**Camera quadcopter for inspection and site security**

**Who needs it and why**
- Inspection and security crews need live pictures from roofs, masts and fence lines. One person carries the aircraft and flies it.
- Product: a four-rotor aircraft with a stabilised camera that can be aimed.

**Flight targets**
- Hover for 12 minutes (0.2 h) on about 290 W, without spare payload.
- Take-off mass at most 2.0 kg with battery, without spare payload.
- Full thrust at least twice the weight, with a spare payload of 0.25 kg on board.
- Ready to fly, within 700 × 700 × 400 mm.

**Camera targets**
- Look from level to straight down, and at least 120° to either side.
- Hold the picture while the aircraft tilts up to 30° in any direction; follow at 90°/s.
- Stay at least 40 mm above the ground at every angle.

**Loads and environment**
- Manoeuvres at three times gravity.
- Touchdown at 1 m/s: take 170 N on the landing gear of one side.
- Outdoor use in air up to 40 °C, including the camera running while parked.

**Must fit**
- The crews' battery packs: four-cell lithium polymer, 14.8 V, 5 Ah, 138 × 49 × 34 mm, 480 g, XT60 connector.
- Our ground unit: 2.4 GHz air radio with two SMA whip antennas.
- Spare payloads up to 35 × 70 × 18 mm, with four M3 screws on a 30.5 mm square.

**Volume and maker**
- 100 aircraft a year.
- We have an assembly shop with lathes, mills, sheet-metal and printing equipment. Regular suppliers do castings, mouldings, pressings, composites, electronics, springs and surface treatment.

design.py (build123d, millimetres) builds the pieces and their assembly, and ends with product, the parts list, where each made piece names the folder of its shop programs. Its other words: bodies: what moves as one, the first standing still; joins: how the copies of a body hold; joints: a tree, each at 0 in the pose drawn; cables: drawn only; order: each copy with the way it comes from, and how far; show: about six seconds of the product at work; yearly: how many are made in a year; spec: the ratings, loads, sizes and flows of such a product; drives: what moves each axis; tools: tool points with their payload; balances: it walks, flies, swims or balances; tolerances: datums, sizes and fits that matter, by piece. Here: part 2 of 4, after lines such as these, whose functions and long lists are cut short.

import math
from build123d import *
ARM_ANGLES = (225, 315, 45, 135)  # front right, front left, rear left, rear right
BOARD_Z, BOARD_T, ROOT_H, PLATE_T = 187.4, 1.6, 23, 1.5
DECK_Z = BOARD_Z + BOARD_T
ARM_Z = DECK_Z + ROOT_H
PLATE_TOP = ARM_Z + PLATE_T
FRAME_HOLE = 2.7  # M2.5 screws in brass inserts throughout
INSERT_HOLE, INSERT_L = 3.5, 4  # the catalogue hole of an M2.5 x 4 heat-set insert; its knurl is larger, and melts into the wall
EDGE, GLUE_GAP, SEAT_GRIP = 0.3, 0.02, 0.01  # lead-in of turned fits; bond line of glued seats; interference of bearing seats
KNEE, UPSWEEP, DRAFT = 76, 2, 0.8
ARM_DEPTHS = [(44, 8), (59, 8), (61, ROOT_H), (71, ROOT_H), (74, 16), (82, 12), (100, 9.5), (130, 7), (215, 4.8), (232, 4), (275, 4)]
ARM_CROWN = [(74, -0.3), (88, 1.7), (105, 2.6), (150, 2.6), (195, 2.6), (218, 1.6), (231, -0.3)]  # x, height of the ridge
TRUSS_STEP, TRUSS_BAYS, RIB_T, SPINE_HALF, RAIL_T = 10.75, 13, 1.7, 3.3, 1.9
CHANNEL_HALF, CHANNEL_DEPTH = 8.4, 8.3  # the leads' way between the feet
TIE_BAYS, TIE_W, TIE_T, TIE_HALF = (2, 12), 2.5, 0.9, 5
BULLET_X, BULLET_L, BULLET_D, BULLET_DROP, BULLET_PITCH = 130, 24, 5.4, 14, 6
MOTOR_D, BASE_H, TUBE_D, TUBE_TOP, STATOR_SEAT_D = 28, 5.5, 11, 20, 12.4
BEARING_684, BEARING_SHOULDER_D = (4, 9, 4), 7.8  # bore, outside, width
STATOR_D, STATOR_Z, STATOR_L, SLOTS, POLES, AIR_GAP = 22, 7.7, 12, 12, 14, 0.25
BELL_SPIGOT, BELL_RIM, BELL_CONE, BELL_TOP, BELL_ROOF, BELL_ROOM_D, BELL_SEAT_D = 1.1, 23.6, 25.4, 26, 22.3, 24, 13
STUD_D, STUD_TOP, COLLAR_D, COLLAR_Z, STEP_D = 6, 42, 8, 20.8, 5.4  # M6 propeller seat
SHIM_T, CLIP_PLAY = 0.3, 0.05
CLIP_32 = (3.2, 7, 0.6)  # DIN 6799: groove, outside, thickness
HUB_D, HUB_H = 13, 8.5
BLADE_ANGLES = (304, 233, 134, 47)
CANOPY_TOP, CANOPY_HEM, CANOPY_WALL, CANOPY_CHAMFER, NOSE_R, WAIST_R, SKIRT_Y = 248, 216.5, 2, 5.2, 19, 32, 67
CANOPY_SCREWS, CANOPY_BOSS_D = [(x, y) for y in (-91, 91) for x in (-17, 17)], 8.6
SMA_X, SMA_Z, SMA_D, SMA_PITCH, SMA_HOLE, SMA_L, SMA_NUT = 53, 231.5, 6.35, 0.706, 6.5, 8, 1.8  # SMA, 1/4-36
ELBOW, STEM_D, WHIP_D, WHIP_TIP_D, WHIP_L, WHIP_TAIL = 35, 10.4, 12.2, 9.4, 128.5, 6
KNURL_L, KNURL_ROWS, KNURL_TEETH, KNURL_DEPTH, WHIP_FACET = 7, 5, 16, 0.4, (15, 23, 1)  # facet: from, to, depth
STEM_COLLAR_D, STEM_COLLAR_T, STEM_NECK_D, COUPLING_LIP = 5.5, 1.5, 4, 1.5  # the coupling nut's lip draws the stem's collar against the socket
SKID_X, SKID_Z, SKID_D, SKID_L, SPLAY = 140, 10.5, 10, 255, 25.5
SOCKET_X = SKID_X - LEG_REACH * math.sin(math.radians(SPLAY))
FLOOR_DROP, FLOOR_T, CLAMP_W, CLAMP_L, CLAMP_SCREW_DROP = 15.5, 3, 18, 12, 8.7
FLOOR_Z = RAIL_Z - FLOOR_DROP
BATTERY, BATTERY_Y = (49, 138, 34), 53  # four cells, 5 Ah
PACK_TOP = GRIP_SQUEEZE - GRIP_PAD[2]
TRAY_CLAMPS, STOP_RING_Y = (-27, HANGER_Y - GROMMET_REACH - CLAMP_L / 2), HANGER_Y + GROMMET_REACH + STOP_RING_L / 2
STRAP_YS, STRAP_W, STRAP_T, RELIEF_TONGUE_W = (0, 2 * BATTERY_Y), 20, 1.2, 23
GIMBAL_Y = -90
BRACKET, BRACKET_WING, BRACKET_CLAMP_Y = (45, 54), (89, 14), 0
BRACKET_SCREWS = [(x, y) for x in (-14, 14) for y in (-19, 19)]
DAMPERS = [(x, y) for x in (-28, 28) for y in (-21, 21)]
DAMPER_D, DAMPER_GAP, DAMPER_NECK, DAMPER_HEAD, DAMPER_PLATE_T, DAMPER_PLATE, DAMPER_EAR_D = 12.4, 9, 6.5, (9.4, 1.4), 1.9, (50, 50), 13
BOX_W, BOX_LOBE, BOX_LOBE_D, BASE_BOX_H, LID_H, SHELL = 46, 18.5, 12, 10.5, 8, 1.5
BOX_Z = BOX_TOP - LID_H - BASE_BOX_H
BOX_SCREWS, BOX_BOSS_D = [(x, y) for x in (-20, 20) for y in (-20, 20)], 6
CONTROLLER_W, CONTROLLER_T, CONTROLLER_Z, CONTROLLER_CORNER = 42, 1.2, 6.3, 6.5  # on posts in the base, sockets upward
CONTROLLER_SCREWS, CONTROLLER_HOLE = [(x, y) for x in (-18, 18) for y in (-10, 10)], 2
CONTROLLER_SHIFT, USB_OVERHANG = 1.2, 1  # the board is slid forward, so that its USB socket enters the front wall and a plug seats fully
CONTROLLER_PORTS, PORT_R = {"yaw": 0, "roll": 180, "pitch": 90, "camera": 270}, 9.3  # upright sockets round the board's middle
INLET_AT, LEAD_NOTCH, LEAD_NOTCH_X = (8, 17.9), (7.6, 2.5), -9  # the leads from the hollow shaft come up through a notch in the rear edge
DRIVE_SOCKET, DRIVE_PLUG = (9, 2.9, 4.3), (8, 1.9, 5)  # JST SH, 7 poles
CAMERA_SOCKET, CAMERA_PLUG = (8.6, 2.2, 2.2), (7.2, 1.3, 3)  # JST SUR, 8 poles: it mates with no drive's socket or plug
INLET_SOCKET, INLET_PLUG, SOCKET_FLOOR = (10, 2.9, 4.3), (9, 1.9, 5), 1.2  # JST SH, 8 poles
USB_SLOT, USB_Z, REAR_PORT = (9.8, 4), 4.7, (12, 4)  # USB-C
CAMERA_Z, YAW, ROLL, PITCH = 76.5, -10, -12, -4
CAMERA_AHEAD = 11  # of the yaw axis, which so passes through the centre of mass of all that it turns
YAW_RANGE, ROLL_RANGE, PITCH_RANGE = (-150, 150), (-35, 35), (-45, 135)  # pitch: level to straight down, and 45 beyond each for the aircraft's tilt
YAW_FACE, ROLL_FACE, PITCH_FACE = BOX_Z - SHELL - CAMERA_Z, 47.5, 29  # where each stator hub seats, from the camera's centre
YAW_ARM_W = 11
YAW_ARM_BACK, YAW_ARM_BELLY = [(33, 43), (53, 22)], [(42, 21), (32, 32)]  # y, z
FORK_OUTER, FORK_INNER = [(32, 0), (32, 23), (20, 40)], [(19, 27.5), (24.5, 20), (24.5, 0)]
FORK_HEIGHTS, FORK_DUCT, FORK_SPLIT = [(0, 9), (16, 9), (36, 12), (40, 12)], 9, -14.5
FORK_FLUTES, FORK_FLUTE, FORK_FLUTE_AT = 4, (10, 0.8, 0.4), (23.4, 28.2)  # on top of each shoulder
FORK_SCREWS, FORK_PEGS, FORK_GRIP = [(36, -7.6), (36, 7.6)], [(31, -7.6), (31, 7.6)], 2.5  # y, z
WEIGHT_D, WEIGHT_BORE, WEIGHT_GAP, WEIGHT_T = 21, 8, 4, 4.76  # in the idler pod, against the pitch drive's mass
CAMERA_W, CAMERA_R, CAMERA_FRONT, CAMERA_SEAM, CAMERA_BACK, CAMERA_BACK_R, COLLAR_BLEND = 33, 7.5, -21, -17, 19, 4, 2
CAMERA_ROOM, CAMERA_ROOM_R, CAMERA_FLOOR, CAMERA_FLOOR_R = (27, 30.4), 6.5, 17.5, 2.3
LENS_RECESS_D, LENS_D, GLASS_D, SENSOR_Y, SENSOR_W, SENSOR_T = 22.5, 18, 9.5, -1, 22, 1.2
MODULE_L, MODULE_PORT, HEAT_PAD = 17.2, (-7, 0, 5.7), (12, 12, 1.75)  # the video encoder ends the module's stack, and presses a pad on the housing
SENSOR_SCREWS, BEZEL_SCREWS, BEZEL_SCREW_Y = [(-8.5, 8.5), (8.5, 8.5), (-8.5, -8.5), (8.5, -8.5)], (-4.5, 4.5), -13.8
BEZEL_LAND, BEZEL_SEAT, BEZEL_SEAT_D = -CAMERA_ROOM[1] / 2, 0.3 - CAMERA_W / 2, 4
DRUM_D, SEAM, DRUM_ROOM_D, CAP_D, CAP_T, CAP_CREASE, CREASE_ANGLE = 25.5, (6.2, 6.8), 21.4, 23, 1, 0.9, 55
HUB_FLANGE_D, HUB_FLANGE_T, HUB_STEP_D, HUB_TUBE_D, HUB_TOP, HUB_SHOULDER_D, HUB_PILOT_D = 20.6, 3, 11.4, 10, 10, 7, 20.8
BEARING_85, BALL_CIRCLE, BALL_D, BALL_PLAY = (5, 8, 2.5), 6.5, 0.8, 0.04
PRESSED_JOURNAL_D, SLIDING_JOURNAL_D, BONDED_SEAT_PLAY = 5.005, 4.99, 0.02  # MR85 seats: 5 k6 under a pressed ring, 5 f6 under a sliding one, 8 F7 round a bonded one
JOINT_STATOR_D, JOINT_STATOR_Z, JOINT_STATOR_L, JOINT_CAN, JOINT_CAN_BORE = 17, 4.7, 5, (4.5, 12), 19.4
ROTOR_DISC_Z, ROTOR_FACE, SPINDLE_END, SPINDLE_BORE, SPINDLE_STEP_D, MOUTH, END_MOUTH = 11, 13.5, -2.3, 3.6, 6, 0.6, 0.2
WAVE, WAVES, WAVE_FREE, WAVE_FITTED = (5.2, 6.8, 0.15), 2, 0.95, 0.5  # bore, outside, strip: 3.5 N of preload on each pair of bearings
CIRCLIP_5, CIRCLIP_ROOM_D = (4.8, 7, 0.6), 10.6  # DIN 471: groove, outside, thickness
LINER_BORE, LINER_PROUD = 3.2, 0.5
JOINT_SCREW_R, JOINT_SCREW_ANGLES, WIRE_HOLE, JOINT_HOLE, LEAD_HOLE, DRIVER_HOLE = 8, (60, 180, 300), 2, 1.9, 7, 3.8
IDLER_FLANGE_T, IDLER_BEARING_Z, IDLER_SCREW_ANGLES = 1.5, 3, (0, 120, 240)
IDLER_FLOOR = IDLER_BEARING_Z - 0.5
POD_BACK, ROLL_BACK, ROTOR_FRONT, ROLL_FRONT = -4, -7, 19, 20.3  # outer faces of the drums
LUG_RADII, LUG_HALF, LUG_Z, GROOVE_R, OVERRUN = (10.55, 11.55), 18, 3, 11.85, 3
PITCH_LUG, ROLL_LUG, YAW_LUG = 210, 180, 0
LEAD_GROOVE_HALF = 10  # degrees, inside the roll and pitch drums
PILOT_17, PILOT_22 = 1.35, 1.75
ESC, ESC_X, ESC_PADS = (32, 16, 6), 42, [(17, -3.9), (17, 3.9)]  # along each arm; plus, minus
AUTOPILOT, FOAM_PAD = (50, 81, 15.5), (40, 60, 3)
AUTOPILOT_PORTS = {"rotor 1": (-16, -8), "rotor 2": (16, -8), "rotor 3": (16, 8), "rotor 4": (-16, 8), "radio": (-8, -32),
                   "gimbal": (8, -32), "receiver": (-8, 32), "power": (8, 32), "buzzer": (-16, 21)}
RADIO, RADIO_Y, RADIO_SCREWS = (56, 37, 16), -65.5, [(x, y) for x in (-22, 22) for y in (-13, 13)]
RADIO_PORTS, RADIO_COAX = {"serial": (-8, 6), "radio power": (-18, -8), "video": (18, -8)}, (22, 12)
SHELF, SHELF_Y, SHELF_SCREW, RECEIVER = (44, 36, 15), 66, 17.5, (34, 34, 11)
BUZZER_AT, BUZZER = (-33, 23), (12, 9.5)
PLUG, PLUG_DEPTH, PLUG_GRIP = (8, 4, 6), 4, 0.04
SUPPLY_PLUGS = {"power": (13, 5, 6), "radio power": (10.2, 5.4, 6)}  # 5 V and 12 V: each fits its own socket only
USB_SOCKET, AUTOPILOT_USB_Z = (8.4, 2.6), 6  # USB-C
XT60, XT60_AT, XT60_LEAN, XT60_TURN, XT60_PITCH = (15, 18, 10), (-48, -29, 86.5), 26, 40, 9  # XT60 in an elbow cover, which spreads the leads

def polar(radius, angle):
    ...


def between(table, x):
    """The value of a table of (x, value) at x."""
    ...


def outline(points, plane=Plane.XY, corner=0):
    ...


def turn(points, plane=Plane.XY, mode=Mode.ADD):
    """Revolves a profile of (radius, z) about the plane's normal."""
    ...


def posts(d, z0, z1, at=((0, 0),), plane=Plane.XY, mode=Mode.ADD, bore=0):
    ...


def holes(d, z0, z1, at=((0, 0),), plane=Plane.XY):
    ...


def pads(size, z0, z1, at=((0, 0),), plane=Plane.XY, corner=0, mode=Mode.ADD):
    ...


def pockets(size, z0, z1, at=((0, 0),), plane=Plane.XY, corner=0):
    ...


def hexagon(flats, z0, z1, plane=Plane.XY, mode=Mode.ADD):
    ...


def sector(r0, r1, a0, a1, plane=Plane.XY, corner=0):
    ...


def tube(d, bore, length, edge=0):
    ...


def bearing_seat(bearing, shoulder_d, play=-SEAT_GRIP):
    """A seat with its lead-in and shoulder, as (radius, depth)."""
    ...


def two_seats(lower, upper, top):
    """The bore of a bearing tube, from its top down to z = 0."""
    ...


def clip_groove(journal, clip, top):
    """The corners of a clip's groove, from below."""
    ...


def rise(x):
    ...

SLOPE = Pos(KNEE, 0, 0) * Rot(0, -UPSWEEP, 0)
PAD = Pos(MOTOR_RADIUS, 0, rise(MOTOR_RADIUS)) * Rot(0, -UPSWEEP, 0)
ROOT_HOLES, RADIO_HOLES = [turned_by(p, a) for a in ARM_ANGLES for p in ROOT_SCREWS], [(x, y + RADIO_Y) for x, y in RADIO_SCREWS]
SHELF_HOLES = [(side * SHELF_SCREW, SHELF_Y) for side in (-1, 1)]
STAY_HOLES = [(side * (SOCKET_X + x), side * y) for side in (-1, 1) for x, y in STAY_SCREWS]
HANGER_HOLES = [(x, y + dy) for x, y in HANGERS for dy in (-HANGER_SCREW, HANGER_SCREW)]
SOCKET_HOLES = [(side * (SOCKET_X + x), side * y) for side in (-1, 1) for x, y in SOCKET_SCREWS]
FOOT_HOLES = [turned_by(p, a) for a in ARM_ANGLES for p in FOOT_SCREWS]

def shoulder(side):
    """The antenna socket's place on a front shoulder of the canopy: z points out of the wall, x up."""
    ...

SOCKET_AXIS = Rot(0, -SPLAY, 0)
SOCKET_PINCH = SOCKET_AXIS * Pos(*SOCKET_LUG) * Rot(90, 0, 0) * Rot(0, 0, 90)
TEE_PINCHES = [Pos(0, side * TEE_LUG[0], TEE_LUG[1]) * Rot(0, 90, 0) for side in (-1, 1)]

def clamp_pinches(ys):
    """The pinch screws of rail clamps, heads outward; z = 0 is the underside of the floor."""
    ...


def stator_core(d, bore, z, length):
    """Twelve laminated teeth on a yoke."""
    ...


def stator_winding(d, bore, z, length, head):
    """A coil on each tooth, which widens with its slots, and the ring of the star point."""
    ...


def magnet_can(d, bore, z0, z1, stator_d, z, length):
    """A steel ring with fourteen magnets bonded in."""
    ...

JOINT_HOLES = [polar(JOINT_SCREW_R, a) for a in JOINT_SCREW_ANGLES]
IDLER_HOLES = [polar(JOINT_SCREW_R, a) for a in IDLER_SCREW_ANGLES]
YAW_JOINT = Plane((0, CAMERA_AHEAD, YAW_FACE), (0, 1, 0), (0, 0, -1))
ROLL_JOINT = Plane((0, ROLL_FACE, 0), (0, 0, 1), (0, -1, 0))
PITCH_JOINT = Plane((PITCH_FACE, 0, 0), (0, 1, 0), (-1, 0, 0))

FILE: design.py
IDLER_JOINT = Plane((-PITCH_FACE, 0, 0), (0, 1, 0), (1, 0, 0))


HUB_R, JOURNAL_R = HUB_FLANGE_D / 2, BEARING_85[0] / 2
# The inner bearing is pressed on the spindle and bonded in the hub; the outer one is pressed into the hub, and the wave washer slides it on the spindle.
INNER_BEARING_Z = HUB_TOP - BEARING_85[2]
HUB_OUTER_SEAT, HUB_INNER_SEAT = bearing_seat(BEARING_85, HUB_SHOULDER_D), bearing_seat(BEARING_85, HUB_SHOULDER_D, BONDED_SEAT_PLAY)
HUB_BACK = [(HUB_R - EDGE, 0), (HUB_R, EDGE)]
HUB_TUBE = [(HUB_TUBE_D / 2 - GLUE_GAP - EDGE, HUB_TOP), (HUB_TUBE_D / 2 - GLUE_GAP, HUB_TOP - EDGE), (HUB_TUBE_D / 2 - GLUE_GAP, JOINT_STATOR_Z),
            (HUB_STEP_D / 2, JOINT_STATOR_Z), (HUB_STEP_D / 2, HUB_FLANGE_T), (HUB_R, HUB_FLANGE_T)]
SPINDLE = [(SLIDING_JOURNAL_D / 2 - EDGE, SPINDLE_END), (SLIDING_JOURNAL_D / 2, SPINDLE_END + EDGE), (SLIDING_JOURNAL_D / 2, INNER_BEARING_Z - EDGE),
           (PRESSED_JOURNAL_D / 2, INNER_BEARING_Z), (PRESSED_JOURNAL_D / 2, HUB_TOP), (SPINDLE_STEP_D / 2, HUB_TOP), (SPINDLE_STEP_D / 2, ROTOR_DISC_Z),
           (JOINT_CAN_BORE / 2 - GLUE_GAP - EDGE, ROTOR_DISC_Z), (JOINT_CAN_BORE / 2 - GLUE_GAP, ROTOR_DISC_Z + EDGE),
           (JOINT_CAN_BORE / 2 - GLUE_GAP, JOINT_CAN[1]),
           (HUB_R, JOINT_CAN[1])]
CIRCLIP_Z = -SHIM_T - WAVE_FITTED - CIRCLIP_5[2]
SPINDLE_GROOVE = clip_groove(BEARING_85[0], CIRCLIP_5, CIRCLIP_Z + CIRCLIP_5[2] + CLIP_PLAY)
IDLER_SPINDLE = [(JOURNAL_R - EDGE, IDLER_BEARING_Z - EDGE), (PRESSED_JOURNAL_D / 2, IDLER_BEARING_Z), (PRESSED_JOURNAL_D / 2, IDLER_BEARING_Z + BEARING_85[2]),
                 (SPINDLE_STEP_D / 2, IDLER_BEARING_Z + BEARING_85[2]), (SPINDLE_STEP_D / 2, ROTOR_FACE - IDLER_FLANGE_T), (HUB_R, ROTOR_FACE - IDLER_FLANGE_T)]
DISC_RIM = [(HUB_R - EDGE, ROTOR_FACE), (HUB_R, ROTOR_FACE - EDGE)]
DISC_MOUTH = [(SPINDLE_BORE / 2 + MOUTH, ROTOR_FACE), (SPINDLE_BORE / 2, ROTOR_FACE - MOUTH)]


def end_mouth(z):
    return [(SPINDLE_BORE / 2, z + END_MOUTH), (SPINDLE_BORE / 2 + END_MOUTH, z)]


def make_stator_hub():
    with BuildPart() as part:
        turn(HUB_BACK + HUB_TUBE[::-1] + two_seats(HUB_OUTER_SEAT, HUB_INNER_SEAT, HUB_TOP))
        holes(1.6, 0, HUB_FLANGE_T, JOINT_HOLES)
        holes(WIRE_HOLE, 0, HUB_FLANGE_T, [(JOINT_SCREW_R, 0)])
    return part.part


def make_rotor_hub():
    with BuildPart() as part:
        turn([*end_mouth(SPINDLE_END), *SPINDLE, *DISC_RIM[::-1], *DISC_MOUTH])
        turn(SPINDLE_GROOVE, mode=Mode.SUBTRACT)
        holes(1.6, ROTOR_DISC_Z, ROTOR_FACE, JOINT_HOLES)
    return part.part


def make_idler_pin():
    with BuildPart() as part:
        turn([*end_mouth(IDLER_SPINDLE[0][1]), *IDLER_SPINDLE, *DISC_RIM[::-1], *DISC_MOUTH])
        holes(JOINT_HOLE, ROTOR_FACE - IDLER_FLANGE_T, ROTOR_FACE, IDLER_HOLES)
    return part.part


def make_gimbal_stator():
    return stator_core(JOINT_STATOR_D, HUB_TUBE_D, JOINT_STATOR_Z, JOINT_STATOR_L)


def make_gimbal_winding():
    return stator_winding(JOINT_STATOR_D, HUB_TUBE_D, JOINT_STATOR_Z, JOINT_STATOR_L, 0.9)


def make_gimbal_rotor():
    return magnet_can(HUB_FLANGE_D, JOINT_CAN_BORE, *JOINT_CAN, JOINT_STATOR_D, JOINT_STATOR_Z, JOINT_STATOR_L)


def make_gimbal_encoder():
    # Two linear Hall sensors read the rotor's magnets, one and a quarter pole pairs apart.
    with BuildPart() as part:
        posts(HUB_FLANGE_D - 0.4, HUB_FLANGE_T, HUB_FLANGE_T + 0.6, bore=HUB_STEP_D + 0.2)
        holes(WIRE_HOLE, HUB_FLANGE_T, HUB_FLANGE_T + 0.6, [(JOINT_SCREW_R, 0)])
        for angle in (90, 90 + 900 / POLES):
            pads((1.4, 2.9), HUB_FLANGE_T + 0.6, HUB_FLANGE_T + 1.3, [(JOINT_CAN_BORE / 2 - 0.7, 0)], Plane.XY.rotated((0, 0, angle)))
    return part.part


def make_wire_sleeve():
    return tube(WIRE_HOLE, WIRE_HOLE - 0.4, HUB_FLANGE_T)


def liner(end):
    """It stands out of both mouths of a hollow spindle, so that no lead touches metal."""
    with BuildPart() as part:
        posts(SPINDLE_BORE - 2 * GLUE_GAP, end - LINER_PROUD, ROTOR_FACE + LINER_PROUD, bore=LINER_BORE)
    return part.part


def make_spindle_liner():
    return liner(SPINDLE_END)


def make_idler_liner():
    return liner(IDLER_SPINDLE[0][1])


def make_preload_washer():
    bore, outside, strip = WAVE
    with BuildPart() as part:
        for angle in range(0, 360, 15):
            with BuildSketch(Plane.XZ.rotated((0, 0, angle))):
                with Locations(((bore + outside) / 4, (WAVE_FREE - strip) / 2 * math.cos(math.radians(WAVES * angle)))):
                    Rectangle((outside - bore) / 2, strip)
        loft()
    return part.part


def joint_cap(crease):
    """z = 0 is the rim of its outer face; a notch takes the blade that prises it off."""
    r = CAP_D / 2 - 0.15
    with BuildPart() as part:
        posts(2 * r, -crease, CAP_T)
        chamfer(part.edges().sort_by(Axis.Z)[-1], 0.2)
        if crease:
            extrude(outline([(-CAP_D / 2, 0), (0, -crease), (CAP_D / 2, 0), (CAP_D / 2, CAP_T), (-CAP_D / 2, CAP_T)], Plane.YZ), CAP_D, both=True,
                    mode=Mode.INTERSECT)
        pockets((1.2, 3), -crease, CAP_T, [(r, 0)])
    return part.part


def make_joint_cap():
    return joint_cap(0)


def make_pod_cap():
    return joint_cap(CAP_CREASE)


def make_balance_weight():
    # The camera's lead passes through its gap.
    with BuildPart() as part:
        with BuildSketch() as plan:
            Circle(WEIGHT_D / 2)
            Circle(WEIGHT_BORE / 2, mode=Mode.SUBTRACT)
            Rectangle(WEIGHT_D, WEIGHT_GAP, align=(Align.MIN, Align.CENTER), mode=Mode.SUBTRACT)
            fillet([v for v in plan.vertices() if v.X > 0], 1)
        extrude(amount=WEIGHT_T)
    return part.part


def drum(joint, z0, z1):
    r = DRUM_D / 2
    turn([(0, z0), (r - 0.4, z0), (r, z0 + 0.4), (r, z1 - 0.4), (r - 0.4, z1), (0, z1)], joint)


def capped_room(joint, floor, face):
    """The room for screw heads and leads, closed by a cap that lies flush in the face."""
    holes(DRUM_ROOM_D, min(floor, face), max(floor, face), plane=joint)
    holes(CAP_D, face - CAP_T, face + CAP_T, plane=joint)


def stator_seat(joint, lug, travel):
    """Pilot and screw holes for a stator hub, and the groove in which the rotor side's stop lug runs."""
    pilot = HUB_PILOT_D / 2
    turn([(0, 0), (pilot, 0), (pilot, HUB_FLANGE_T - 0.5), (DRUM_ROOM_D / 2, HUB_FLANGE_T), (DRUM_ROOM_D / 2, SEAM[0]), (0, SEAM[0])], joint, Mode.SUBTRACT)
    holes(CIRCLIP_ROOM_D, -SHELL, 0, plane=joint)
    holes(JOINT_HOLE, -SHELL, 0, JOINT_HOLES, joint)
    reach = LUG_HALF + OVERRUN
    groove = sector(LUG_RADII[0] - 1, GROOVE_R, lug - travel[1] - reach, lug - travel[0] + reach, joint.offset(LUG_Z - 0.4))
    extrude(groove, SEAM[0] - LUG_Z + 0.4, mode=Mode.SUBTRACT)


def lead_groove(joint):
    """From the drum's rim to its lead window: the drive's lead lies in it while the stator hub's flange slides past."""
    groove = sector(HUB_R, GROOVE_R, -LEAD_GROOVE_HALF, LEAD_GROOVE_HALF, joint.offset(HUB_FLANGE_T))
    extrude(groove, SEAM[0] - HUB_FLANGE_T, mode=Mode.SUBTRACT)


def rotor_pocket(joint, depth):
    pilot = HUB_PILOT_D / 2
    turn([(0, SEAM[1]), (pilot + 0.3, SEAM[1]), (pilot, SEAM[1] + 0.5), (pilot, depth), (0, depth)], joint, Mode.SUBTRACT)


def stop_lug(joint, lug):
    extrude(sector(*LUG_RADII, lug - LUG_HALF, lug + LUG_HALF, joint.offset(LUG_Z)), SEAM[1] - LUG_Z + 0.5)


def rotor_seat(joint, lug):
    """Pilot, screw holes and the leads' way for a rotor hub, and the stop lug."""
    rotor_pocket(joint, ROTOR_FACE)
    holes(LEAD_HOLE, ROTOR_FACE, ROTOR_FACE + SHELL, plane=joint)
    holes(JOINT_HOLE, ROTOR_FACE, ROTOR_FACE + SHELL, JOINT_HOLES, joint)
    stop_lug(joint, lug)


# ---------------------------------------------------------------- Gimbal
def damper_plate(screws, d, window):
    with BuildPart() as part:
        with BuildSketch() as plan:
            RectangleRounded(*DAMPER_PLATE, 3)
            with Locations(*DAMPERS):
                Circle(DAMPER_EAR_D / 2)
                Circle(DAMPER_NECK / 2, mode=Mode.SUBTRACT)
            with Locations(*screws):
                Circle(d / 2, mode=Mode.SUBTRACT)
            RectangleRounded(*window, 5, mode=Mode.SUBTRACT)
        extrude(amount=DAMPER_PLATE_T)
    return part.part


def make_upper_damper_plate():
    return damper_plate(BRACKET_SCREWS, FRAME_HOLE, (36, 26))


def make_lower_damper_plate():
    return damper_plate(BOX_SCREWS, 2.4, (32, 32))


def make_damper():
    neck, (head, thick), end = DAMPER_NECK / 2, DAMPER_HEAD, DAMPER_GAP / 2 + DAMPER_PLATE_T
    side = [(2, end + thick), (neck, end + thick), (head / 2, end + 0.5), (head / 2, end), (neck, end), (neck, DAMPER_GAP / 2),
            (DAMPER_D / 2 - 0.8, DAMPER_GAP / 2), (DAMPER_D / 2, DAMPER_GAP / 2 - 1.6)]
    hollow = [(2, 1.4 - DAMPER_GAP / 2), (DAMPER_D / 2 - 1.6, -2), (DAMPER_D / 2 - 1.6, 2), (2, DAMPER_GAP / 2 - 1.4)]
    with BuildPart() as part:
        turn(side + [(r, -z) for r, z in reversed(side)] + hollow)
    return part.part


def box_plan(inset, z):
    with BuildSketch(Plane.XY.offset(z)) as plan:
        Rectangle(BOX_W - 2 * inset, BOX_W - 2 * inset)
        with GridLocations(2 * BOX_LOBE, 2 * BOX_LOBE, 2, 2):
            Circle(BOX_LOBE_D / 2 - inset)
        fillet([v for v in plan.vertices() if abs(max(abs(v.X), abs(v.Y)) - BOX_W / 2 + inset) < 0.01 and min(abs(v.X), abs(v.Y)) < BOX_LOBE], 3 + inset)
    return plan.sketch


def make_gimbal_base():
    joint = Plane((0, 0, -SHELL), YAW_JOINT.x_dir, YAW_JOINT.z_dir)
    with BuildPart() as part:
        extrude(box_plan(0, 0), BASE_BOX_H)
        chamfer(part.faces().sort_by(Axis.Z)[0].edges(), 0.7)
        chamfer(part.faces().sort_by(Axis.Z)[-1].edges(), 0.25)
        extrude(box_plan(SHELL, SHELL), BASE_BOX_H, mode=Mode.SUBTRACT)
        posts(BOX_BOSS_D, SHELL, BASE_BOX_H, BOX_SCREWS)
        holes(PILOT_22, SHELL, BASE_BOX_H, BOX_SCREWS)
        drum(joint, -SHELL - 1, SEAM[0])
        holes(DRUM_ROOM_D, 0, SHELL)
        stator_seat(joint, YAW_LUG, YAW_RANGE)
        holes(WIRE_HOLE + 0.4, -SHELL, 0, [(JOINT_SCREW_R, 0)], joint)
        seats = [(x, y - CONTROLLER_SHIFT) for x, y in CONTROLLER_SCREWS]
        posts(4.6, SHELL, CONTROLLER_Z, seats)
        holes(PILOT_17, SHELL, CONTROLLER_Z, seats)
        for depth, wider in ((SHELL, 0), (0.5, 0.8)):  # the USB socket's port, and its lead-in
            with BuildSketch(Plane.XZ.offset(BOX_W / 2 - SHELL)):
                with Locations((0, USB_Z)):
                    SlotOverall(USB_SLOT[0] + wider, USB_SLOT[1] + wider)
            extrude(amount=depth, mode=Mode.SUBTRACT)
        rear_port(CONTROLLER_Z + CONTROLLER_T + INLET_SOCKET[1] / 2)
    return part.part


def rear_port(z):
    """The inlet's way out, which lies across the seam of base and lid."""
    pockets(REAR_PORT, -BOX_W / 2, SHELL - BOX_W / 2, [(INLET_AT[0], z)], Plane.XZ, 1)


def make_gimbal_lid():
    head, thick = DAMPER_HEAD
    with BuildPart() as part:
        extrude(box_plan(0, 0), LID_H)
        chamfer(part.faces().sort_by(Axis.Z)[0].edges(), 0.25)
        with BuildPart(mode=Mode.SUBTRACT):
            extrude(box_plan(SHELL, 0), LID_H - SHELL)
            holes(head + 1 + 2 * SHELL, LID_H - thick - 1 - SHELL, LID_H, DAMPERS)
        posts(BOX_BOSS_D, 0, LID_H, BOX_SCREWS)
        holes(2.5, 0, LID_H, BOX_SCREWS)
        holes(head + 1, LID_H - thick - 1, LID_H, DAMPERS)  # room for the dampers' heads to open
        for angle in (0, 180, 270):  # tongues that locate the lid in the base
            pads((1.2, 10), -1.5, LID_H - 1, [(BOX_W / 2 - SHELL - 0.75, 0)], Plane.XY.rotated((0, 0, angle)))
        rear_port(CONTROLLER_Z + CONTROLLER_T + INLET_SOCKET[1] / 2 - BASE_BOX_H)
    return part.part


def make_gimbal_controller():
    half, corner, front = CONTROLLER_W / 2, CONTROLLER_CORNER, USB_OVERHANG - CONTROLLER_W / 2
    side = [(half - corner, half), (half, half - corner), (half, front + corner), (half - corner, front)]
    notch = [(LEAD_NOTCH_X + x * LEAD_NOTCH[0] / 2, half - y * LEAD_NOTCH[1]) for x, y in ((-1, 0), (-1, 1), (1, 1), (1, 0))]
    with BuildPart() as part:
        extrude(outline(side + [(-x, y) for x, y in reversed(side)] + notch, corner=1), CONTROLLER_T)
        holes(CONTROLLER_HOLE, 0, CONTROLLER_T, CONTROLLER_SCREWS)
    return part.part


def yaw_arm_side(inset):
    (top_y, top_z), (back_y, _) = YAW_ARM_BACK
    (front_y, _), (_, belly_z) = YAW_ARM_BELLY
    with BuildSketch(Plane.YZ) as side:
        Polygon((CAMERA_AHEAD, top_z), *YAW_ARM_BACK, (back_y, 0), (front_y, 0), *YAW_ARM_BELLY, (CAMERA_AHEAD, belly_z), align=None)
        fillet([v for v in side.vertices() if v.X > CAMERA_AHEAD + 1 and v.Y > 1], 14)
        if inset:
            offset(amount=-inset, kind=Kind.INTERSECTION)
    return side.sketch


def make_yaw_arm():
    with BuildPart() as part:
        extrude(yaw_arm_side(0), YAW_ARM_W / 2, both=True)
        chamfer([e for f in part.faces().filter_by(Axis.X) for e in f.edges()], 0.8)
        extrude(yaw_arm_side(SHELL), YAW_ARM_W / 2 - SHELL, both=True, mode=Mode.SUBTRACT)
        drum(YAW_JOINT, SEAM[1], ROTOR_FRONT)
        drum(ROLL_JOINT, ROLL_BACK, SEAM[0])
        rotor_seat(YAW_JOINT, YAW_LUG)
        capped_room(YAW_JOINT, ROTOR_FACE + SHELL, ROTOR_FRONT)
        stator_seat(ROLL_JOINT, ROLL_LUG, ROLL_RANGE)
        capped_room(ROLL_JOINT, -SHELL, ROLL_BACK)
        # ways for the leads, from both drums into the hollow arm
        way, at = (DRUM_D / 4, YAW_ARM_W - 2 * SHELL - 1), [(DRUM_D / 2, 0)]
        pockets(way, ROTOR_FACE + SHELL - 0.8, ROTOR_FRONT - CAP_T - 1, at, YAW_JOINT)
        pockets(way, ROLL_BACK + CAP_T + 1.2, -SHELL, at, ROLL_JOINT)
        pockets((DRUM_D / 4, 4), HUB_FLANGE_T - 1, HUB_FLANGE_T + 1.3, at, ROLL_JOINT)
        lead_groove(ROLL_JOINT)
    return part.part


def whole_fork():
    """Both arms of the fork with pods and roll drum, before the idler arm is parted from it."""
    plan = FORK_OUTER + [(-x, y) for x, y in reversed(FORK_OUTER)] + [(-x, y) for x, y in reversed(FORK_INNER)] + FORK_INNER
    side = FORK_HEIGHTS + [(y, -z) for y, z in reversed(FORK_HEIGHTS)]
    with BuildPart() as part:
        extrude(outline(plan), DRUM_D / 2, both=True)
        extrude(outline(side, Plane.YZ), PITCH_FACE + 5, both=True, mode=Mode.INTERSECT)
        flanks = [face for face in part.faces() if abs(face.normal_at().Z) < 0.5 and face.center().Y > 1]
        chamfer([edge for face in flanks for edge in face.edges() if abs(edge.tangent_at().Z) < 0.5], 1)
        (y0, z0), (y1, z1) = FORK_HEIGHTS[1:3]
        slant = math.degrees(math.atan2(FORK_OUTER[2][1] - FORK_OUTER[1][1], FORK_OUTER[2][0] - FORK_OUTER[1][0]))
        with BuildSketch(Plane((0, y0, z0), (1, 0, 0), (0, z0 - z1, y1 - y0))):
            for hand in (-1, 1):
                with Locations(Pos(hand * FORK_FLUTE_AT[0], FORK_FLUTE_AT[1] - y0) * Rot(0, 0, hand * slant)):
                    with GridLocations(0, 2 * FORK_FLUTE[1], 1, FORK_FLUTES):
                        SlotOverall(*FORK_FLUTE[:2])
        extrude(amount=-FORK_FLUTE[2], mode=Mode.SUBTRACT)
        with BuildSketch():
            Polygon(*plan, align=None)
            offset(amount=-1.3, kind=Kind.INTERSECTION)
        extrude(amount=FORK_DUCT / 2, both=True, mode=Mode.SUBTRACT)
        drum(ROLL_JOINT, SEAM[1], ROLL_FRONT)
        rotor_seat(ROLL_JOINT, ROLL_LUG)
        capped_room(ROLL_JOINT, ROTOR_FACE + SHELL, ROLL_FRONT)
        pockets((5, DRUM_D + 4), ROTOR_FACE + SHELL, ROLL_FRONT - CAP_T - 0.8, plane=ROLL_JOINT)
        for joint in (PITCH_JOINT, IDLER_JOINT):
            drum(joint, POD_BACK, SEAM[0])
    return part.part


def make_fork():
    with BuildPart() as part:
        add(whole_fork())
        split(bisect_by=Plane.YZ.offset(FORK_SPLIT))
        stator_seat(PITCH_JOINT, PITCH_LUG, PITCH_RANGE)
        capped_room(PITCH_JOINT, -SHELL, POD_BACK)
        pockets((DRUM_D / 4, 4), HUB_FLANGE_T - 2, HUB_FLANGE_T + 0.5, [(DRUM_D / 2, 0)], PITCH_JOINT)
        lead_groove(PITCH_JOINT)
        holes(PILOT_17, FORK_SPLIT, FORK_SPLIT + 5, FORK_SCREWS, Plane.YZ)
        # a hole for one peg of the idler arm, a slot for the other
        holes(2.8, FORK_SPLIT, FORK_SPLIT + 2.3, FORK_PEGS[:1], Plane.YZ)
        pockets((2.8, 3.4), FORK_SPLIT, FORK_SPLIT + 2.3, FORK_PEGS[1:], Plane.YZ, 1)
    return part.part


def make_idler_arm():
    with BuildPart() as part:
        add(whole_fork())
        split(bisect_by=Plane.YZ.offset(FORK_SPLIT), keep=Keep.BOTTOM)
        capped_room(IDLER_JOINT, IDLER_FLOOR, POD_BACK)
        holes(BEARING_85[1], 0, SEAM[0], plane=IDLER_JOINT)
        pockets((DRUM_D / 4, 4), -SHELL, IDLER_FLOOR, [(DRUM_D / 2, 0)], IDLER_JOINT)
        holes(2.1, FORK_SPLIT - FORK_GRIP, FORK_SPLIT, FORK_SCREWS, Plane.YZ)
        holes(3.8, -PITCH_FACE, FORK_SPLIT - FORK_GRIP, FORK_SCREWS, Plane.YZ)
        posts(2.5, FORK_SPLIT, FORK_SPLIT + 1.8, FORK_PEGS, Plane.YZ)
    return part.part


def camera_section(y, width):
    """A rounded square with slightly bowed sides."""
    with BuildSketch(Plane.XZ.offset(-y)) as sketch:
        with BuildLine():
            for angle in range(45, 405, 90):
                ThreePointArc(polar(0.665 * width, angle), polar(width / 2, angle + 45), polar(0.665 * width, angle + 90))
        make_face()
        fillet(sketch.vertices(), CAMERA_R * width / CAMERA_W)
    return sketch.sketch


def camera_body():
    with BuildPart() as part:
        extrude(camera_section(CAMERA_BACK, CAMERA_W), CAMERA_BACK - CAMERA_SEAM)
        fillet(part.faces().sort_by(Axis.Y)[-1].edges(), CAMERA_BACK_R)
    return part.part


def make_camera_housing():
    # Aluminium: it is the camera's heat sink.
    bezel_screws = [(x, BEZEL_SCREW_Y) for x in BEZEL_SCREWS]
    with BuildPart() as part:
        add(camera_body())
        with BuildPart(mode=Mode.SUBTRACT) as room:
            pads(CAMERA_ROOM, -CAMERA_FLOOR, -CAMERA_SEAM, plane=Plane.XZ, corner=CAMERA_ROOM_R)
            fillet(room.faces().sort_by(Axis.Y)[-1].edges(), CAMERA_FLOOR_R)
        for joint in (PITCH_JOINT, IDLER_JOINT):
            holes(HUB_PILOT_D, SEAM[1], ROTOR_FACE, plane=joint)
        holes(JOINT_HOLE, ROTOR_FACE, PITCH_FACE, JOINT_HOLES, PITCH_JOINT)
        holes(1.6, ROTOR_FACE, PITCH_FACE, IDLER_HOLES, IDLER_JOINT)
        holes(LEAD_HOLE, ROTOR_FACE, PITCH_FACE, plane=IDLER_JOINT)
        holes(DRIVER_HOLE, ROTOR_FACE, PITCH_FACE, JOINT_HOLES, IDLER_JOINT)  # the driver's way to the pitch rotor's screws
        holes(2, -CAMERA_W / 2, 0, bezel_screws)
        holes(BEZEL_SEAT_D, -CAMERA_W / 2, BEZEL_SEAT, bezel_screws)
    return part.part


def camera_collar(joint):
    """The drum that covers a hub; it blends into the housing, whose bowed side clocks it."""
    r, side = DRUM_D / 2, PITCH_FACE - CAMERA_W / 2
    rise_r, rise_z = polar(COLLAR_BLEND, 55)
    toe, foot = (r + COLLAR_BLEND - rise_r, side - 0.2), ROTOR_FACE + 2
    with BuildSketch(Plane(joint.origin, joint.x_dir, -joint.y_dir)) as profile:
        with BuildLine():
            wall = Polyline(toe, (toe[0], foot), (0, foot), (0, SEAM[1]), (r - 0.4, SEAM[1]), (r, SEAM[1] + 0.4), (r, toe[1] - rise_z))
            RadiusArc(wall @ 1, toe, COLLAR_BLEND)
        make_face()
    return revolve(profile.sketch, Axis(joint.origin, joint.z_dir), mode=Mode.PRIVATE)


def make_pitch_collar():
    with BuildPart() as part:
        add(camera_collar(PITCH_JOINT))
        add(camera_body(), mode=Mode.SUBTRACT)
        rotor_pocket(PITCH_JOINT, PITCH_FACE)
        stop_lug(PITCH_JOINT, PITCH_LUG)
    return part.part


def make_idler_collar():
    with BuildPart() as part:
        add(camera_collar(IDLER_JOINT))
        add(camera_body(), mode=Mode.SUBTRACT)
        rotor_pocket(IDLER_JOINT, PITCH_FACE)
    return part.part


def make_camera_bezel():
    front, depth = Plane.XZ.offset(-CAMERA_FRONT), CAMERA_SEAM - CAMERA_FRONT
    with BuildPart() as part:
        rows = [(CAMERA_FRONT, CAMERA_W - 2.4), (CAMERA_FRONT + 1.2, CAMERA_W), (CAMERA_SEAM - 0.3, CAMERA_W), (CAMERA_SEAM, CAMERA_W - 0.6)]
        loft([camera_section(y, width).face() for y, width in rows], ruled=True)
        pads([size - 0.3 for size in CAMERA_ROOM], -depth - 2, -depth, plane=front, corner=CAMERA_ROOM_R - 0.15)  # spigot
        chamfer(part.faces().sort_by(Axis.Y)[-1].edges(), EDGE)
        pockets([size - 3 for size in CAMERA_ROOM], -depth - 2, 1 - depth, plane=front, corner=CAMERA_ROOM_R - SHELL)
        pads((13.6, 7), BEZEL_LAND, BEZEL_LAND + 4.4, [(0, BEZEL_SCREW_Y - 1)])  # this tab is screwed down on the housing's floor
        holes(PILOT_17, BEZEL_LAND, BEZEL_LAND + 4.4, [(x, BEZEL_SCREW_Y) for x in BEZEL_SCREWS])
        posts(4.2, CAMERA_FRONT - SENSOR_Y, -2, SENSOR_SCREWS, front)
        holes(PILOT_17, CAMERA_FRONT - SENSOR_Y, CAMERA_FRONT - SENSOR_Y + 5, SENSOR_SCREWS, front)
        recess, bore = LENS_RECESS_D / 2, LENS_D / 2 + 0.2
        turn([(0, 0), (recess, 0), (recess - 0.8, -1.2), (bore, -1.2), (bore, -depth), (0, -depth)], front, Mode.SUBTRACT)
    return part.part


MODULE_SOCKET = Pos(*MODULE_PORT) * Rot(0, -90, 0) * Rot(0, 0, 90) * Pos(0, 0, -CAMERA_SOCKET[2])

def make_sensor_board():
    # Image sensor and inertial sensor in front, supply and socket on a second board, the video encoder on a third; z points to the rear.
    second, third = MODULE_PORT[2] + CAMERA_SOCKET[1] / 2, MODULE_L - 2.4
    with BuildPart() as part:
        pads((SENSOR_W, SENSOR_W), 0, SENSOR_T, corner=2)
        holes(2, 0, SENSOR_T, SENSOR_SCREWS)
        pads((8, 3), SENSOR_T, third, [(1, 4), (1, -4)])
        for z in (second, third):
            pads((SENSOR_W - 2, 12), z, z + 1, corner=1)
        pads((11, 11), third + 1, MODULE_L)
        with Locations(MODULE_SOCKET):
            add(make_camera_socket())
    return part.part


def make_heat_pad():
    with BuildPart() as part:
        pads(HEAT_PAD, 0, HEAT_PAD[2])
    return part.part


def make_lens_barrel():
    nose, r = CAMERA_FRONT + 1.4 - SENSOR_Y, LENS_D / 2
    with BuildPart() as part:
        turn([(0, 0), (7, 0), (7, nose + 4), (r, nose + 4), (r, nose), (r - 1, nose), (r - 1.4, nose + 0.6), (r - 2.6, nose + 0.6), (r - 3, nose + 1.2),
              (GLASS_D / 2, nose + 1.2), (GLASS_D / 2, nose + 2.6), (0, nose + 2.6)])
    return part.part


def make_lens_glass():
    seat = CAMERA_FRONT + 4 - SENSOR_Y
    with BuildPart() as part:
        with BuildSketch(Plane.XZ):
            with BuildLine():
                Polyline((0, seat - 2), (0, seat), (GLASS_D / 2, seat), (GLASS_D / 2, seat - 0.8))
                TangentArc((0, seat - 2), (GLASS_D / 2, seat - 0.8), tangent=(1, 0))
            make_face()
        revolve(axis=Axis.Z)
    return part.part


# ---------------------------------------------------------------- Electrics
def ports(top, places):
    for name, at in places.items():
        pockets(SUPPLY_PLUGS.get(name, PLUG), top - PLUG_DEPTH, top, [at])


def make_autopilot():
    with BuildPart() as part:
        pads(AUTOPILOT, 0, AUTOPILOT[2], corner=7)
        chamfer(part.faces().sort_by(Axis.Z)[-1].edges(), 1.5)
        ports(AUTOPILOT[2], AUTOPILOT_PORTS)
        pockets(USB_SOCKET, AUTOPILOT[0] / 2 - 6.5, AUTOPILOT[0] / 2, [(0, AUTOPILOT_USB_Z)], Plane.YZ, 1.2)  # for set-up, firmware and logs
        holes(8, AUTOPILOT[2] - 0.6, AUTOPILOT[2])  # status lamp, under the roof's vent
    return part.part


def make_autopilot_pad():
    with BuildPart() as part:
        pads(FOAM_PAD, 0, FOAM_PAD[2], corner=4)
    return part.part


def make_air_radio():
    top = RADIO[2]
    with BuildPart() as part:
        pads(RADIO, 0, top, corner=4)
        pockets((1.6, 14), top - 3, top, [(3 * k, -10) for k in range(-3, 4)])  # cooling fins
        ports(top, RADIO_PORTS)
        posts(3.5, top, top + 1.5, [(side * RADIO_COAX[0], RADIO_COAX[1]) for side in (-1, 1)])
        holes(2.5, 0, 6, RADIO_SCREWS)
    return part.part


def make_satellite_receiver():
    with BuildPart() as part:
        pads(RECEIVER, 0, RECEIVER[2] - 4, corner=4)
        pads((25, 25), RECEIVER[2] - 4, RECEIVER[2], corner=2)  # ceramic patch
    return part.part


def make_speed_controller():
    with BuildPart() as part:
        pads(ESC, 0, ESC[2])
        fillet(part.edges().filter_by(Axis.X), 1.8)
    return part.part


def make_buzzer():
    with BuildPart() as part:
        posts(BUZZER[0], 0, BUZZER[1])
        holes(2, BUZZER[1] - 1, BUZZER[1])
    return part.part


def latched_plug(size):
    with BuildPart() as part:
        pads((size[0] + PLUG_GRIP, size[1]), 0, size[2])
        pads((3, 0.8), PLUG_DEPTH + 0.4, size[2], [(0, size[1] / 2 + 0.4)])  # latch
        pockets((size[0] - 1.5, 1.9), 0, size[2])  # row of contacts
    return part.part


def make_lead_plug():
    return latched_plug(PLUG)


def make_autopilot_supply_plug():
    return latched_plug(SUPPLY_PLUGS["power"])


def make_radio_supply_plug():
    return latched_plug(SUPPLY_PLUGS["radio power"])


def board_socket(size, plug):
    """It opens toward +z; a slot in one wall takes the plug's key."""
    with BuildPart() as part:
        pads(size, 0, size[2])
        pockets(plug, SOCKET_FLOOR, size[2])
        pockets((1.2, size[1] / 2), SOCKET_FLOOR, size[2], [(2, size[1] / 4)])
    return part.part


def board_plug(size):
    with BuildPart() as part:
        pads((size[0] + PLUG_GRIP, size[1]), SOCKET_FLOOR, SOCKET_FLOOR + size[2])
        pads((1, 0.8), SOCKET_FLOOR, SOCKET_FLOOR + size[2], [(2, size[1] / 2)])  # key
        pockets((size[0] - 1, size[1] - 0.6), SOCKET_FLOOR + size[2] - 1, SOCKET_FLOOR + size[2])  # row of contacts
    return part.part


def make_drive_socket():
    return board_socket(DRIVE_SOCKET, DRIVE_PLUG)


def make_drive_plug():
    return board_plug(DRIVE_PLUG)


def make_camera_socket():
    return board_socket(CAMERA_SOCKET, CAMERA_PLUG)


def make_camera_plug():
    return board_plug(CAMERA_PLUG)


def make_inlet_socket():
    return board_socket(INLET_SOCKET, INLET_PLUG)


def make_inlet_plug():
    return board_plug(INLET_PLUG)


def make_battery():
    with BuildPart() as part:
        pads(BATTERY, -BATTERY[2], 0)
        fillet(part.edges(), 3)
    return part.part


def make_battery_strap():
    height = BATTERY[2] - PACK_TOP + FLOOR_T
    with BuildPart() as part:
        middle = [(0, FLOOR_T - height / 2)]
        pads((BATTERY[0] + 2 * STRAP_T, height + 2 * STRAP_T), -STRAP_W / 2, STRAP_W / 2, middle, Plane.XZ, 0.6 + STRAP_T)
        pockets((BATTERY[0], height), -STRAP_W / 2, STRAP_W / 2, middle, Plane.XZ, 0.6)
    return part.part


def xt60_half(way):
    """One half of the battery connector; it mates along z, and its leads leave toward +x."""
    with BuildPart() as part:
        pads(XT60, 0, way * XT60[2], corner=1)
        chamfer(part.faces().sort_by(Axis.Z)[0 if way < 0 else -1].edges(), 0.8)
        pads((3, XT60[1] - 2), way * 1.5, way * (XT60[2] - 1.5), [(XT60[0] / 2 + 1, 0)])
        pads((7 + PLUG_GRIP * (way > 0), 13.5), -6, 0, corner=1.5, mode=Mode.ADD if way > 0 else Mode.SUBTRACT)
    return part.part


def make_battery_plug():
    return xt60_half(1)


def make_battery_socket():
    return xt60_half(-1)


def make_bullet_connector():
    r = BULLET_D / 2
    with BuildPart() as part:
        turn([(0, 0), (r - 1.1, 0), (r, 3), (r, BULLET_L - 3), (r - 1.1, BULLET_L), (0, BULLET_L)])
    return part.part


def tie_loop(bay):
    """Where a cable tie stands on the arm, its loop's top and the height at which the leads run through it."""
    x = KNEE + bay * TRUSS_STEP
    return x, between(ARM_CROWN, x) + 0.05, -min(between(ARM_DEPTHS, x), CHANNEL_DEPTH + rise(x)) - 1.3


def cable_tie(bay):
    _, top, leads = tie_loop(bay)
    height, middle = top - leads + 1.1, [(0, (top + leads - 1.1) / 2)]
    with BuildPart() as part:
        pads((2 * (TIE_HALF + TIE_T), height + 2 * TIE_T), -TIE_W / 2, TIE_W / 2, middle, Plane.YZ, 2.4 + TIE_T)
        pockets((2 * TIE_HALF, height), -TIE_W / 2, TIE_W / 2, middle, Plane.YZ, 2.4)
        pads((4.4, 4.4), leads - 5, leads - 1.4, corner=0.6)
    return part.part


def make_inner_tie():
    return cable_tie(TIE_BAYS[0])


def make_outer_tie():
    return cable_tie(TIE_BAYS[1])


def make_antenna_socket():
    with BuildPart() as part:
        posts(SMA_D, -CANOPY_WALL, SMA_L)
        hexagon(8, -CANOPY_WALL - 2, -CANOPY_WALL)
        posts(3.5, -CANOPY_WALL - 6, -CANOPY_WALL - 2)
    return part.part


def make_antenna_nut():
    with BuildPart() as part:
        hexagon(8, 0, SMA_NUT)
        posts(9.8, 0, 0.6)  # captive washer
        holes(SMA_D, 0, SMA_NUT)
    return part.part


def make_antenna_coupling():
    # It turns freely on the whip's stem, so that it can be tightened while the whip stands upright.
    r, start, lip = STEM_D / 2, SMA_NUT + 1.4, SMA_L + STEM_COLLAR_T
    end, sleeve = lip + COUPLING_LIP, start + 0.6 + KNURL_L
    with BuildPart() as part:
        posts(2 * (r - KNURL_DEPTH - 0.2), start, end)
        for row in range(KNURL_ROWS + 1):  # diamond knurl
            with BuildSketch(Plane.XY.offset(sleeve - row * KNURL_L / KNURL_ROWS)):
                Polygon(*[polar(r - 0.05 - KNURL_DEPTH * ((k + row) % 2), 180 * k / KNURL_TEETH) for k in range(2 * KNURL_TEETH)], align=None)
        loft(ruled=True)
        holes(SMA_D, start, lip)
        holes(STEM_NECK_D + 0.4, lip, end)
    return part.part


def make_antenna_whip():
    # It stands along +z; its stem runs along +x to the socket.
    r, tip = WHIP_D / 2, WHIP_TIP_D / 2
    with BuildPart() as part:
        with BuildSketch(Plane.XZ) as side:
            with BuildLine():
                Polyline((0, WHIP_L), (0, -WHIP_TAIL), (r, -WHIP_TAIL), (r, 14), (tip, WHIP_L - tip))
                RadiusArc((tip, WHIP_L - tip), (0, WHIP_L), -tip)
            make_face()
            fillet([v for v in side.vertices() if v.X > 1 and v.Y < 0], 1.5)
        revolve(axis=Axis.Z)
        start, end, depth = WHIP_FACET
        for hand in (-1, 1):
            facet = [(r + 0.1, start), (r - depth, end), (tip - depth + 0.2, WHIP_L), (r + 1, WHIP_L)]
            extrude(outline([(hand * y, z) for y, z in facet], Plane.YZ), r, both=True, mode=Mode.SUBTRACT)
        tip_x, neck_x = ELBOW - SMA_L, ELBOW - SMA_L - STEM_COLLAR_T
        stem_x = neck_x - COUPLING_LIP - 0.3
        turn([(0, 0), (STEM_D / 2, 0), (STEM_D / 2, stem_x), (STEM_NECK_D / 2, stem_x), (STEM_NECK_D / 2, neck_x), (STEM_COLLAR_D / 2, neck_x),
              (STEM_COLLAR_D / 2, tip_x), (0, tip_x)], Plane.YZ)
    return part.part


# ---------------------------------------------------------------- Standard parts
def cap_screw(d, length, head_d, key):
    with BuildPart() as part:
        turn([(0, -length), (0.38 * d, -length), (d / 2, 0.12 * d - length), (d / 2, 0), (head_d / 2, 0), (head_d / 2, 0.9 * d),
              (head_d / 2 - 0.1 * d, d), (0, d)])
        hexagon(key, 0.45 * d, d, mode=Mode.SUBTRACT)
    return part.part


def pan_screw(d, length, head_d, head_h, point=0.12):
    tip = 0.38 * d if point < 0.5 else 0.1 * d
    with BuildPart() as part:
        turn([(0, -length), (tip, -length), (d / 2, point * d - length), (d / 2, 0), (head_d / 2, 0), (head_d / 2, 0.45 * head_h),
              (0.42 * head_d, 0.8 * head_h), (0.3 * head_d, head_h), (0, head_h)])
        for size in ((0.5 * head_d, 0.2 * d), (0.2 * d, 0.5 * head_d)):
            pockets(size, 0.45 * head_h, head_h)
    return part.part


def make_frame_screw():
    return cap_screw(2.5, 6, 4.5, 2)


def make_socket_screw():
    return cap_screw(2.5, 10, 4.5, 2)


def make_pinch_screw():
    return cap_screw(2.5, 12, 4.5, 2)


def make_motor_screw():
    with BuildPart() as part:
        turn([(0, -10), (1.15, -10), (1.5, -9.64), (1.5, 0), (2.85, 0), (2.85, 0.25), (2.6, 0.66), (2, 1.25), (1.2, 1.65), (0, 1.65)])
        hexagon(2, 0.6, 1.65, mode=Mode.SUBTRACT)
    return part.part


def make_bracket_screw():
    return pan_screw(2.5, 8, 5, 2.1)


def make_joint_screw():
    return pan_screw(1.6, 4, 3.2, 1.3)


def make_shell_screw():
    return pan_screw(1.7, 5, 3.2, 1.41, 0.8)


def make_fork_screw():
    return pan_screw(1.7, 6.5, 3.2, 1.41, 0.8)


def make_lid_screw():
    return pan_screw(2.2, 16, 4.2, 1.83, 0.8)


def make_nut():
    with BuildPart() as part:
        hexagon(5, 0, 2)
        turn([(0, 2), (2.35, 2), (2, 2.75), (0, 2.75)])
        holes(2.5, 0, 2.75)
    return part.part


def make_insert():
    with BuildPart() as part:
        posts(INSERT_HOLE, -INSERT_L, 0, bore=2.5)
    return part.part


def make_motor_clip():
    groove, outside, thick = CLIP_32
    with BuildPart() as part:
        posts(outside, 0, thick, bore=groove)
        pockets((outside / 2, 0.84 * groove), 0, thick, [(outside / 4, 0)])
    return part.part


def make_joint_clip():
    groove, outside, thick = CIRCLIP_5
    lugs = [(outside / 2 + 0.1, side * 1.3) for side in (-1, 1)]
    with BuildPart() as part:
        posts(outside, 0, thick)
        posts(2.2, 0, thick, lugs)
        holes(1, 0, thick, lugs)
        holes(groove, 0, thick)
        pockets((outside, 0.6), 0, thick, [(outside / 2, 0)])
    return part.part


def make_motor_shim():
    return tube(STEP_D + 0.2, BEARING_684[0] + 0.1, SHIM_T)


def make_joint_shim():
    return tube(SPINDLE_STEP_D + 0.2, BEARING_85[0] + 0.1, SHIM_T)


def make_motor_bearing_inner():
    return tube(5.6, BEARING_684[0], BEARING_684[2], 0.15)


def make_motor_bearing_outer():
    return tube(BEARING_684[1], 5.7, BEARING_684[2], 0.15)


def make_joint_bearing_inner():
    with BuildPart() as part:
        add(tube(6.2, BEARING_85[0], BEARING_85[2], 0.15))
        with Locations((0, 0, BEARING_85[2] / 2)):
            Torus(BALL_CIRCLE / 2, BALL_D / 2)
    return part.part


def make_joint_bearing_outer():
    with BuildPart() as part:
        add(tube(BEARING_85[1], 6.3, BEARING_85[2], 0.15))
        with Locations((0, 0, BEARING_85[2] / 2)):
            Torus(BALL_CIRCLE / 2, (BALL_D + BALL_PLAY) / 2, mode=Mode.SUBTRACT)  # raceway
    return part.part


# ---------------------------------------------------------------- Places
FLIP = Rot(180, 0, 0)
ARMS = [Rot(0, 0, angle) * Pos(0, 0, ARM_Z) for angle in ARM_ANGLES]
MOTORS = [arm * PAD for arm in ARMS]
ROTORS = [motor * Rot(0, 0, blade - angle) for motor, blade, angle in zip(MOTORS, BLADE_ANGLES, ARM_ANGLES)]
NUTS = [motor * Pos(0, 0, BELL_TOP + HUB_H) * Rot(0, 0, -angle) for motor, angle in zip(MOTORS, ARM_ANGLES)]
SIDES = [Rot(0, 0, 180), Rot(0, 0, 0)]  # right, left
SOCKETS = [side * Pos(SOCKET_X, 0, BOARD_Z) for side in SIDES]
TEES = [side * Pos(SKID_X, 0, SKID_Z) * SOCKET_AXIS for side in SIDES]
SKID_ENDS = [Pos(x, 0, SKID_Z) * Rot(way, 0, 0) for x in (-SKID_X, SKID_X) for way in (90, -90)]
TRAY_AT, PACK_AT, BRACKET_AT = Pos(0, 0, FLOOR_Z), Pos(0, BATTERY_Y, FLOOR_Z + PACK_TOP), Pos(0, GIMBAL_Y, FLOOR_Z)
STAYS = [socket * Pos(0, 0, BOARD_T) for socket in SOCKETS]
PINCHES = ([socket * SOCKET_PINCH for socket in SOCKETS] + [tee * place for tee in TEES for place in TEE_PINCHES]
           + [TRAY_AT * place for place in clamp_pinches(TRAY_CLAMPS)] + [BRACKET_AT * place for place in clamp_pinches([BRACKET_CLAMP_Y])])
SHOULDERS = [shoulder(side).location for side in (-1, 1)]
WHIPS = [place * Pos(0, 0, ELBOW) * Rot(0, 90, 0) for place in SHOULDERS]
AUTOPILOT_AT, RADIO_AT, SHELF_AT = Pos(0, 0, PLATE_TOP + FOAM_PAD[2]), Pos(0, RADIO_Y, PLATE_TOP), Pos(0, SHELF_Y, PLATE_TOP)
PLUGS = ({name: AUTOPILOT_AT * Pos(x, y, AUTOPILOT[2] - PLUG_DEPTH) for name, (x, y) in AUTOPILOT_PORTS.items()}
         | {name: RADIO_AT * Pos(x, y, RADIO[2] - PLUG_DEPTH) for name, (x, y) in RADIO_PORTS.items()})
SIGNAL_PORTS = [name for name in PLUGS if name not in SUPPLY_PLUGS]
XT60_PLACE = Pos(*XT60_AT) * Rot(90 - XT60_LEAN, 0, 0) * Rot(0, 0, XT60_TURN)
BULLETS = [SLOPE * Pos(BULLET_X - KNEE, k * BULLET_PITCH, -BULLET_DROP) * Rot(0, 90, 0) for k in (-1, 0, 1)]

BOX_AT = Pos(0, GIMBAL_Y, BOX_Z)
CONTROLLER_AT = BOX_AT * Pos(0, -CONTROLLER_SHIFT, CONTROLLER_Z)
CONTROLLER_SOCKETS = {name: CONTROLLER_AT * Pos(*polar(PORT_R, angle), CONTROLLER_T) * Rot(0, 0, angle + 90) for name, angle in CONTROLLER_PORTS.items()}
DRIVE_SOCKETS = [CONTROLLER_SOCKETS[name] for name in ("yaw", "roll", "pitch")]
INLET = CONTROLLER_AT * Pos(*INLET_AT, CONTROLLER_T + INLET_SOCKET[1] / 2) * Rot(-90, 0, 180) * Pos(0, 0, -INLET_SOCKET[2] / 2)
BASE_AT, YAW_AT = (Pos(0, GIMBAL_Y, CAMERA_Z) * Rot(0, 0, angle) * Pos(0, -CAMERA_AHEAD, 0) for angle in (0, YAW))
FORK_AT = YAW_AT * Rot(0, ROLL, 0)
CAMERA_AT = FORK_AT * Rot(PITCH, 0, 0)
JOINTS = [YAW_JOINT.location, ROLL_JOINT.location, PITCH_JOINT.location]
STATOR_SIDES = [link * joint for link, joint in zip((BASE_AT, YAW_AT, FORK_AT), JOINTS)]
ROTOR_SIDES = [link * joint for link, joint in zip((YAW_AT, FORK_AT, CAMERA_AT), JOINTS)]
IDLER_FIXED, IDLER_MOVING = FORK_AT * IDLER_JOINT.location, CAMERA_AT * IDLER_JOINT.location
SENSOR_AT = CAMERA_AT * Pos(0, SENSOR_Y, 0) * Rot(-90, 0, 0)
JOINT_BEARINGS = [Pos(0, 0, z) for z in (0, INNER_BEARING_Z)]
MOTOR_BEARINGS = [Pos(0, 0, z) for z in (0, TUBE_TOP - BEARING_684[2])]
CAPS = [ROTOR_SIDES[0] * Pos(0, 0, ROTOR_FRONT) * FLIP, STATOR_SIDES[1] * Pos(0, 0, ROLL_BACK) * Rot(0, 0, 180),
        ROTOR_SIDES[1] * Pos(0, 0, ROLL_FRONT) * Rot(0, 180, 0)]
POD_CAPS = [pod * Pos(0, 0, POD_BACK) * Rot(0, 0, hand * CREASE_ANGLE) for pod, hand in ((STATOR_SIDES[2], 1), (IDLER_FIXED, -1))]
ROTOR_SCREW_SEATS = (ROTOR_FACE + SHELL, ROTOR_FACE + SHELL, PITCH_FACE - CAMERA_ROOM[0] / 2)


def on(place, points, z, turn=Pos()):
    return [place * Pos(x, y, z) * turn for x, y in points]


WORLD = Pos()
FRAME_SCREWS = {  # all but the radio's go into inserts
    "foot": on(WORLD, FOOT_HOLES, BOARD_Z, FLIP), "root": on(WORLD, ROOT_HOLES, PLATE_TOP), "stay": on(WORLD, STAY_HOLES, PLATE_TOP),
    "hanger": on(WORLD, HANGER_HOLES, DECK_Z), "canopy": on(WORLD, CANOPY_SCREWS, BOARD_Z, FLIP), "shelf": on(WORLD, SHELF_HOLES, ARM_Z, FLIP),
    "radio": on(WORLD, RADIO_HOLES, ARM_Z, FLIP)}
INSERTS = {use: [screw * Pos(0, 0, -(PLATE_T if use in ("root", "stay", "shelf") else BOARD_T)) for screw in screws]
           for use, screws in FRAME_SCREWS.items() if use != "radio"} | {"socket": on(WORLD, SOCKET_HOLES, BOARD_Z)}
JOINT_SCREWS = ([screw for place in STATOR_SIDES for screw in on(place, JOINT_HOLES, -SHELL, FLIP)]
                + [screw for place, seat in zip(ROTOR_SIDES, ROTOR_SCREW_SEATS) for screw in on(place, JOINT_HOLES, seat)]
                + on(IDLER_MOVING, IDLER_HOLES, ROTOR_FACE - IDLER_FLANGE_T, FLIP))
SHELL_SCREWS = (on(SENSOR_AT, SENSOR_SCREWS, SENSOR_T) + on(CAMERA_AT, [(x, BEZEL_SCREW_Y) for x in BEZEL_SCREWS], BEZEL_SEAT, FLIP)
                + on(CONTROLLER_AT, CONTROLLER_SCREWS, CONTROLLER_T))
